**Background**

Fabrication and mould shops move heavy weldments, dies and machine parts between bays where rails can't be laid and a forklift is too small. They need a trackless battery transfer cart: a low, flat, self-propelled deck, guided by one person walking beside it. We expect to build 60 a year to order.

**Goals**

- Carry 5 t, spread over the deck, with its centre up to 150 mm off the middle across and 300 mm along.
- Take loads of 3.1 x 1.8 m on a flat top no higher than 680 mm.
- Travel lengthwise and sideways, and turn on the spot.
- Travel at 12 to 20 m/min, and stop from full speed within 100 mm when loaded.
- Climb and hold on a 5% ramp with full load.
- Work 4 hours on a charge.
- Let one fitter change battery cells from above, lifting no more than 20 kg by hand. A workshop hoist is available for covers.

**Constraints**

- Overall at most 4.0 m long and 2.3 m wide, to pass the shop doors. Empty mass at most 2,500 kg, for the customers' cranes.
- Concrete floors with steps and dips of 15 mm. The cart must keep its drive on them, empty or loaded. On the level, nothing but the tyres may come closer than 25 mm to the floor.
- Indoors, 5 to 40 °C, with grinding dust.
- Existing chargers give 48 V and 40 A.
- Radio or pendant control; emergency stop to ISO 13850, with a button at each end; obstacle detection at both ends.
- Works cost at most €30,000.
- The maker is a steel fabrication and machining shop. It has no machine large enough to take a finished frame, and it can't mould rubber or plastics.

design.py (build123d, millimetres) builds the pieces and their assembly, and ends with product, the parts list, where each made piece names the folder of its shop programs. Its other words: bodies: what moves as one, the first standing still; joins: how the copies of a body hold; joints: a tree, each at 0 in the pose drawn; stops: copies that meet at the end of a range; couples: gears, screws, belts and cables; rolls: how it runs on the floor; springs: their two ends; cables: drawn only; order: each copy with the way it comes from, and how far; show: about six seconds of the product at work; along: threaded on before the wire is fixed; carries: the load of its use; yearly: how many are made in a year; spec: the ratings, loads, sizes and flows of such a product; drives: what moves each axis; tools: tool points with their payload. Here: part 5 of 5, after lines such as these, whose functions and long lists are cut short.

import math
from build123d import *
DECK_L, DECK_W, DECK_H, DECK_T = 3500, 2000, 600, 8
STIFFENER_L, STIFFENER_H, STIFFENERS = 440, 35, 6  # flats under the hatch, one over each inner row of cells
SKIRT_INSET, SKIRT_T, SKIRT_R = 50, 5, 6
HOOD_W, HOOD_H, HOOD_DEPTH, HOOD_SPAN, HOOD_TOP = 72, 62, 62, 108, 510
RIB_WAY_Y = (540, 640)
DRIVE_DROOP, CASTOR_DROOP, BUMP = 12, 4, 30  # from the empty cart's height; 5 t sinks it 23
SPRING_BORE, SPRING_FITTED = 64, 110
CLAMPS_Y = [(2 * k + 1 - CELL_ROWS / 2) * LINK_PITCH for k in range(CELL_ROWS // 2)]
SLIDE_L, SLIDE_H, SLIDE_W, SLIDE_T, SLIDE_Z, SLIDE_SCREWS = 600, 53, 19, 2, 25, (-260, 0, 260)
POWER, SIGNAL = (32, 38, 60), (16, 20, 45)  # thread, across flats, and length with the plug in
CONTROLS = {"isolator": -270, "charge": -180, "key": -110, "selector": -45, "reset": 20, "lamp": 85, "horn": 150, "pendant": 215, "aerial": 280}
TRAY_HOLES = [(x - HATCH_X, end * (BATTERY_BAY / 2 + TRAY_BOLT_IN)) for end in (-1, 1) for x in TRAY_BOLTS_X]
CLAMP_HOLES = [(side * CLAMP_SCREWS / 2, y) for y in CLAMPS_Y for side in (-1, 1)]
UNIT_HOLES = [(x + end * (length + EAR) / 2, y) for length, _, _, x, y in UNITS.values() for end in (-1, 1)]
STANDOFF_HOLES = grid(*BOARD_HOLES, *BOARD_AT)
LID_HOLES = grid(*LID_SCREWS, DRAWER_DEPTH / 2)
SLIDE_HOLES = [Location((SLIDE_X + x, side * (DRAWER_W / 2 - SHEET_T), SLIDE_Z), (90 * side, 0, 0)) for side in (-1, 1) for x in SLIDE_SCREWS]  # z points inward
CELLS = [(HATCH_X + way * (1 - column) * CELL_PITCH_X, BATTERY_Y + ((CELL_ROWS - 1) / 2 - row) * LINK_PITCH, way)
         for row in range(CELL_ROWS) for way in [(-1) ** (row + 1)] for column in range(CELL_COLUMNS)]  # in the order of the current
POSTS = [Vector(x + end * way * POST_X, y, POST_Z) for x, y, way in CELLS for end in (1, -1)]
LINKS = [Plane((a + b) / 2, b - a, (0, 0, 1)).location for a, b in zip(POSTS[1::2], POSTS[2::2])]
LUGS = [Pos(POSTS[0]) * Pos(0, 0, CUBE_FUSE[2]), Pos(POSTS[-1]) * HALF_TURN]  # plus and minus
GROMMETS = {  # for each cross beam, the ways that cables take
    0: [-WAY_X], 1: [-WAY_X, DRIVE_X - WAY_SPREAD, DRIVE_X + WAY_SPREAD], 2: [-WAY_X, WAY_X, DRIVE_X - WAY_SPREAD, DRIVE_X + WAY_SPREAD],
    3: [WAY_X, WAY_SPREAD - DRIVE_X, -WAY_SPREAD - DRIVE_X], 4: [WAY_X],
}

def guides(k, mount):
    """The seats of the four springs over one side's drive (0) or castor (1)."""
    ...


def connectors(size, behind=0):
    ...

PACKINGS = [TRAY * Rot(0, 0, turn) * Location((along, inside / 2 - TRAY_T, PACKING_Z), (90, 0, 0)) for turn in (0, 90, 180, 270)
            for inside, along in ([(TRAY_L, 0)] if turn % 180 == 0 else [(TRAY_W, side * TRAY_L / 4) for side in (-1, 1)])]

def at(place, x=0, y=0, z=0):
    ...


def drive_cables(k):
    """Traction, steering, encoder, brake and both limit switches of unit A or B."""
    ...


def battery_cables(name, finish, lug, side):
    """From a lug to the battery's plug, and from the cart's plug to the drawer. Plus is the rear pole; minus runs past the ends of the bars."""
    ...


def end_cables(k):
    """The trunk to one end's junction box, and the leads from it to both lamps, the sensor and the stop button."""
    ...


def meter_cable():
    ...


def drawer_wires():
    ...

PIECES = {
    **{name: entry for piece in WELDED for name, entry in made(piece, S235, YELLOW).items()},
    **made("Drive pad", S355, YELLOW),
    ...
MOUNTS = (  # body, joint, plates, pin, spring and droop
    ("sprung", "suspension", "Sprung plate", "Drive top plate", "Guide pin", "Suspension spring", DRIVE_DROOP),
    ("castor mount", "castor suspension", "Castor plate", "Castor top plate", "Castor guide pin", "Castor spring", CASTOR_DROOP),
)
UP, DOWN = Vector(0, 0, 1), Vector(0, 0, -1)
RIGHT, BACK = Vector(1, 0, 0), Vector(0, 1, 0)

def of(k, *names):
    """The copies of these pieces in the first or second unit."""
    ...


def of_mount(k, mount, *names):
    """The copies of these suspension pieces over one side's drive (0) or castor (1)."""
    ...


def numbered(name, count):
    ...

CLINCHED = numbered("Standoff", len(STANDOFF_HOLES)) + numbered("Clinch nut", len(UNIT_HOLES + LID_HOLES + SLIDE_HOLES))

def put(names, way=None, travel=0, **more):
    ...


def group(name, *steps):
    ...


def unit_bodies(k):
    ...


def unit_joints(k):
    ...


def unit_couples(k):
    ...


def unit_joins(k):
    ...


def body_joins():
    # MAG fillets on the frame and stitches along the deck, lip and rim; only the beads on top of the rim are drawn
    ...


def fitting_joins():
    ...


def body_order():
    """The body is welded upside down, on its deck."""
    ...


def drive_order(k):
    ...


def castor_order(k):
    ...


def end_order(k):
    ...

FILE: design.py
def electric_order():
    units = [*numbered("Traction drive", 2), *numbered("Steering drive", 2),
             *of(0, "Main fuse", "Drive fuses", "Control fuses", "Bus bar", "Terminal strip", "Main contactor", "Precharge unit", "Converter", "Safety relay", "PLC", "Radio receiver")]
    power, signal = len(connectors(POWER)), len(connectors(SIGNAL))
    floor, slide_screws = len(STANDOFF_HOLES + UNIT_HOLES), numbered("Slide screw", 2 * len(SLIDE_HOLES))
    lid_nuts, slide_nuts, each = CLINCHED[floor:floor + len(LID_HOLES)], CLINCHED[floor + len(LID_HOLES):], len(SLIDE_SCREWS)
    sides = [(k, BACK * (2 * k - 1), slice(k * each, (k + 1) * each)) for k in (0, 1)]
    in_beams = sum(map(len, GROMMETS.values()))
    grommets = numbered("Grommet", in_beams + 2 * len(RIB_WAY_Y) + 1)
    return [
        put(grommets[:in_beams], BACK, 30), put(grommets[in_beams:], RIGHT, 30),
        put(["Battery meter-1", "Meter display-1"], -RIGHT, 50), put("Label-3", -RIGHT, 10), put("Warning plate-1", RIGHT, 10),
        *[step for k, out, three in sides for step in (put(of(k, "Outer slide", "Middle slide"), -out, 30), put(slide_screws[three], -out, 30))],
        group("lid", put("Drawer lid-1"), put("Lid seal-1", DOWN, 20)),
        group("control drawer", put("Drawer-1"), put("Drawer lip-1", UP, 30), put("Switch panel-1", RIGHT, 20), put(CLINCHED[:floor], DOWN, 15),
              *[put(nut, path=[[0, 0, -10], [0, math.copysign(30, -y), 0], [0, 0, 40]]) for nut, (_, y) in zip(lid_nuts, LID_HOLES)],
              *[step for k, out, three in sides for step in (put(slide_nuts[three], -out, 30), put(of(k, "Inner slide"), out, 20), put(slide_screws[2 * each:][three], out, 20))],
              put(numbered("Drawer handle", 2), RIGHT, 20), *[put(numbered("Handle screw", 4)[2 * k:][:2], path=[[-45, 0, 0], [0, 30 - 60 * k, 0], [0, 0, 150]]) for k in (0, 1)],  # from above, behind the lip
              put(numbered("Power connector", power) + numbered("Signal connector", signal), -RIGHT, 20),
              put(numbered("Power connector nut", power) + numbered("Signal connector nut", signal), RIGHT, 20),
              put(of(0, "Isolator handle", "Charge socket", "Key switch", "Mode selector", "Reset button", "Power lamp", "Horn", "Pendant socket", "Aerial"), RIGHT, 50),
              put(numbered("Panel nut", len(CONTROLS)), -RIGHT, 35), put(of(0, "Isolator", "Key contacts", "Selector contacts", "Reset contacts"), -RIGHT, 15),
              put(units, UP, 150), put(numbered("Unit screw", len(UNIT_HOLES)), UP, 20), put("Output board-1", UP, 140),
              put(numbered("Board screw", 4), UP, 15), put("@lid", UP, 30), put(numbered("Lid screw", 4), UP, 15)),
        put("@control drawer", RIGHT, 700), put(numbered("Panel screw", 4), RIGHT, 20),
        group("tray", put("Battery tray-1"), put(numbered("Tray rail", 2), UP, 30), put(numbered("Cell packing", len(PACKINGS)), UP, 250)),
        put("@tray", DOWN, 420), put(numbered("Tray washer", len(TRAY_HOLES)), DOWN, 50), put(numbered("Tray bolt", len(TRAY_HOLES)), DOWN, 50),
        *[put(cell, UP, 450) for cell in numbered("Battery cell", len(CELLS))],
        put([*numbered("Cell link", len(LINKS)), "Cable lug-2"], UP, 120), put(numbered("Terminal bolt", len(POSTS) - 1), UP, 120), put(numbered("Link cover", len(LINKS)), UP, 120),
        *[put(copy, UP, 120) for copy in ("Battery fuse-1", "Cable lug-1", "Fuse screw-1")], put(numbered("Terminal boot", 2), UP, 120),
        put(numbered("Battery clamp", len(CLAMPS_Y)), UP, 120), put(numbered("Clamp washer", len(CLAMP_HOLES)), UP, 120), put(numbered("Clamp screw", len(CLAMP_HOLES)), UP, 120),
        put("Plug plate-1", UP, 120), put(numbered("Plug plate screw", 2), UP, 120), put("Battery plug-1", UP, 120), put(numbered("Plug screw", 2), UP, 120),
        put("Battery plug-2", path=[[50, 0, 0], [0, 0, 120]]),
        group("hatch", put("Hatch-1"), put(numbered("Hatch stiffener", STIFFENERS), DOWN, 30)), put("@hatch", UP, 60),
    ]


def turning(steer, swivel):
    return {"steer A": steer, "steer B": steer, "swivel A": swivel, "swivel B": swivel}


product = {
    "name": "Trackless battery transfer cart, 5 t",
    "yearly": 60,
    "pieces": PIECES,
    "bodies": {"frame": ["Deck-1"], **unit_bodies(0), **unit_bodies(1)},
    "joins": [*body_joins(), *unit_joins(0), *unit_joins(1), *fitting_joins()],
    "joints": [*unit_joints(0), *unit_joints(1)],
    "couples": [*unit_couples(0), *unit_couples(1)],
    # The steering's hard stops are the three stop posts, 7 degrees past its range.
    "stops": [{"joint": f"{joint} {side}", "at": end, "between": [of_mount(k, mount, "Guide bush")[0], stop]} for k, side in enumerate("AB")
              for mount, (_, joint, _, top, *_, droop) in enumerate(MOUNTS) for end, stop in ((-droop, of_mount(k, mount, "Pin washer")[0]), (BUMP, *of(k, top)))],
    # The drives' softer, preloaded springs keep them down. Empty, each has 7 kN, 5 across a 15 mm step and 4 across 25, where swinging a castor asks the grip of 2.
    # With 5 t each has 17 and needs 6. The load's centre stays within 200 of the middle across and 400 along: then no drive has under 10, and no tyre over 30.
    "springs": [{"copy": copy, "from": [f"{body} {side}", list(at(seat))], "to": ["frame", list(at(seat, z=SPRING_FITTED))]}
                for k, side in enumerate("AB") for mount, (body, *_, spring, _) in enumerate(MOUNTS) for copy, seat in zip(of(k, spring), guides(k, mount))],
    # The steering drives' current limit holds the peak to what the pinion's key bears.
    "drives": [entry for k, side in enumerate("AB") for entry in (
        {"joint": f"drive {side}", "by": of(k, "Traction motor", "Traction rotor"), "rated": 680, "peak": 1300, "speed": 111, "brake": True},
        {"joint": f"steer {side}", "by": of(k, "Steering motor", "Steering rotor"), "rated": 900, "peak": 1200, "speed": 36, "brake": False})],
    "tools": [{"on": "Deck-1", "at": [0, 0, DECK_H], "payload_kg": 5000}],
    # Both drive wheels pull, and steered they move the cart sideways or spin it
    "rolls": {"along": [0, -1, 0], "driven_by": "drive A",
              "wheels": [[f"{joint} {side}", *of(k, tyre)] for joint, tyre in (("drive", "Drive tread"), ("castor wheel", "Castor tread")) for k, side in enumerate("AB")]},
    "carries": [{"on": ["Deck-1"], "newtons": 49000}],
    # 48 V, 150 A, not tied to the frame: 24 cells > 200 A fuse on the plus post > battery plug > 35 mm2 leads > isolator > main fuse > main contactor > drive fuses > four drives > minus bar > cells.
    #   Traction drives, 50 A and 100 A peak each behind 80 A > 3 x 10 mm2 to the motor; its encoder comes back on a shielded lead.
    #   Steering drives, 20 A and 50 A peak each behind 30 A > one hybrid cable to motor and absolute encoder; two limit switches come back on 3-core leads.
    #   The precharge unit fills the drives' capacitors through 22 ohm across the contactor (2.2 A at most), and only at 90% passes current to the coil.
    #   Only the drives' bleeders, about 20 mA in all, load the bus meanwhile, so it levels off at 99%.
    #   The charging socket joins behind the main fuse, through 60 A; its pilot contact tells the PLC to block travel. The charger and the hand controls aren't drawn
    # 24 V, 8 A: main fuse > 6 A fuse > key switch > converter > terminal strip > PLC, safety relay, receiver, output board, power lamp, both junction boxes and the logic of all four drives: 5.5 A.
    #   A two-core lead feeds each drive's logic, with its encoder and limit switches, 5 W; they stay on the CAN bus through a stop.
    #   The meter reads the 48 V behind the key switch, through the terminal strip.
    #   Each junction box feeds one end's obstacle sensor (PLC input), two lamps and stop button. The board switches lamps and horn to minus, and their diodes return to this rail.
    # Stop chain, two channels: both stop buttons > mode selector > the receiver's stop relays (open on its stop button or a lost link) or the pendant's stop button > safety relay.
    #   The relay closes only on the reset button, which lies in series with the contactor's mirror contact: a welded contactor blocks it.
    #   Its four contacts feed the precharge unit with the contactor's coil, both safe-torque-off inputs of all four drives, and the board's brake rail (24 V, 2.5 A).
    #   The brake rail carries only brake A and brake B, 1.25 A each; a stop takes the drives' torque and 48 V away and drops the brakes.
    #   A two-way 47 V suppressor lies across each brake's coil, so that it bites in about 70 ms: the loaded cart stops from full speed in 30 mm.
    # CAN: PLC > traction A > steering A > steering B > traction B.
    # Every lead plugs into the drawer's rear wall. The harness has ties every 300 mm, and plugs at the motors; these aren't drawn
    "cables": [*drive_cables(0), *drive_cables(1), *battery_cables("plus", "red rubber", LUGS[0], -1), *battery_cables("minus", "black rubber", LUGS[1], 1),
               *end_cables(0), *end_cables(1), meter_cable(), *drawer_wires()],
    "order": [*body_order(), *drive_order(0), *drive_order(1), *castor_order(0), *castor_order(1), *end_order(0), *end_order(1), *electric_order()],
    "show": [
        {"light": True, "seconds": 0.2},
        {"move": {"drive A": 420, "drive B": 420}, "seconds": 1.6},
        {"move": turning(90, 90), "seconds": 0.8},
        {"move": turning(-90, 180), "seconds": 1.3},
        {"move": turning(0, 180), "seconds": 0.7},
        {"move": {"drive A": 0, "drive B": 0}, "seconds": 1.6},
    ],
    "spec": {"size": [DECK_L + 2 * (HOOD_DEPTH - SKIRT_INSET), DECK_W, DECK_H], "grams": 2350000, "volts": 48, "run_hours": 4},
}
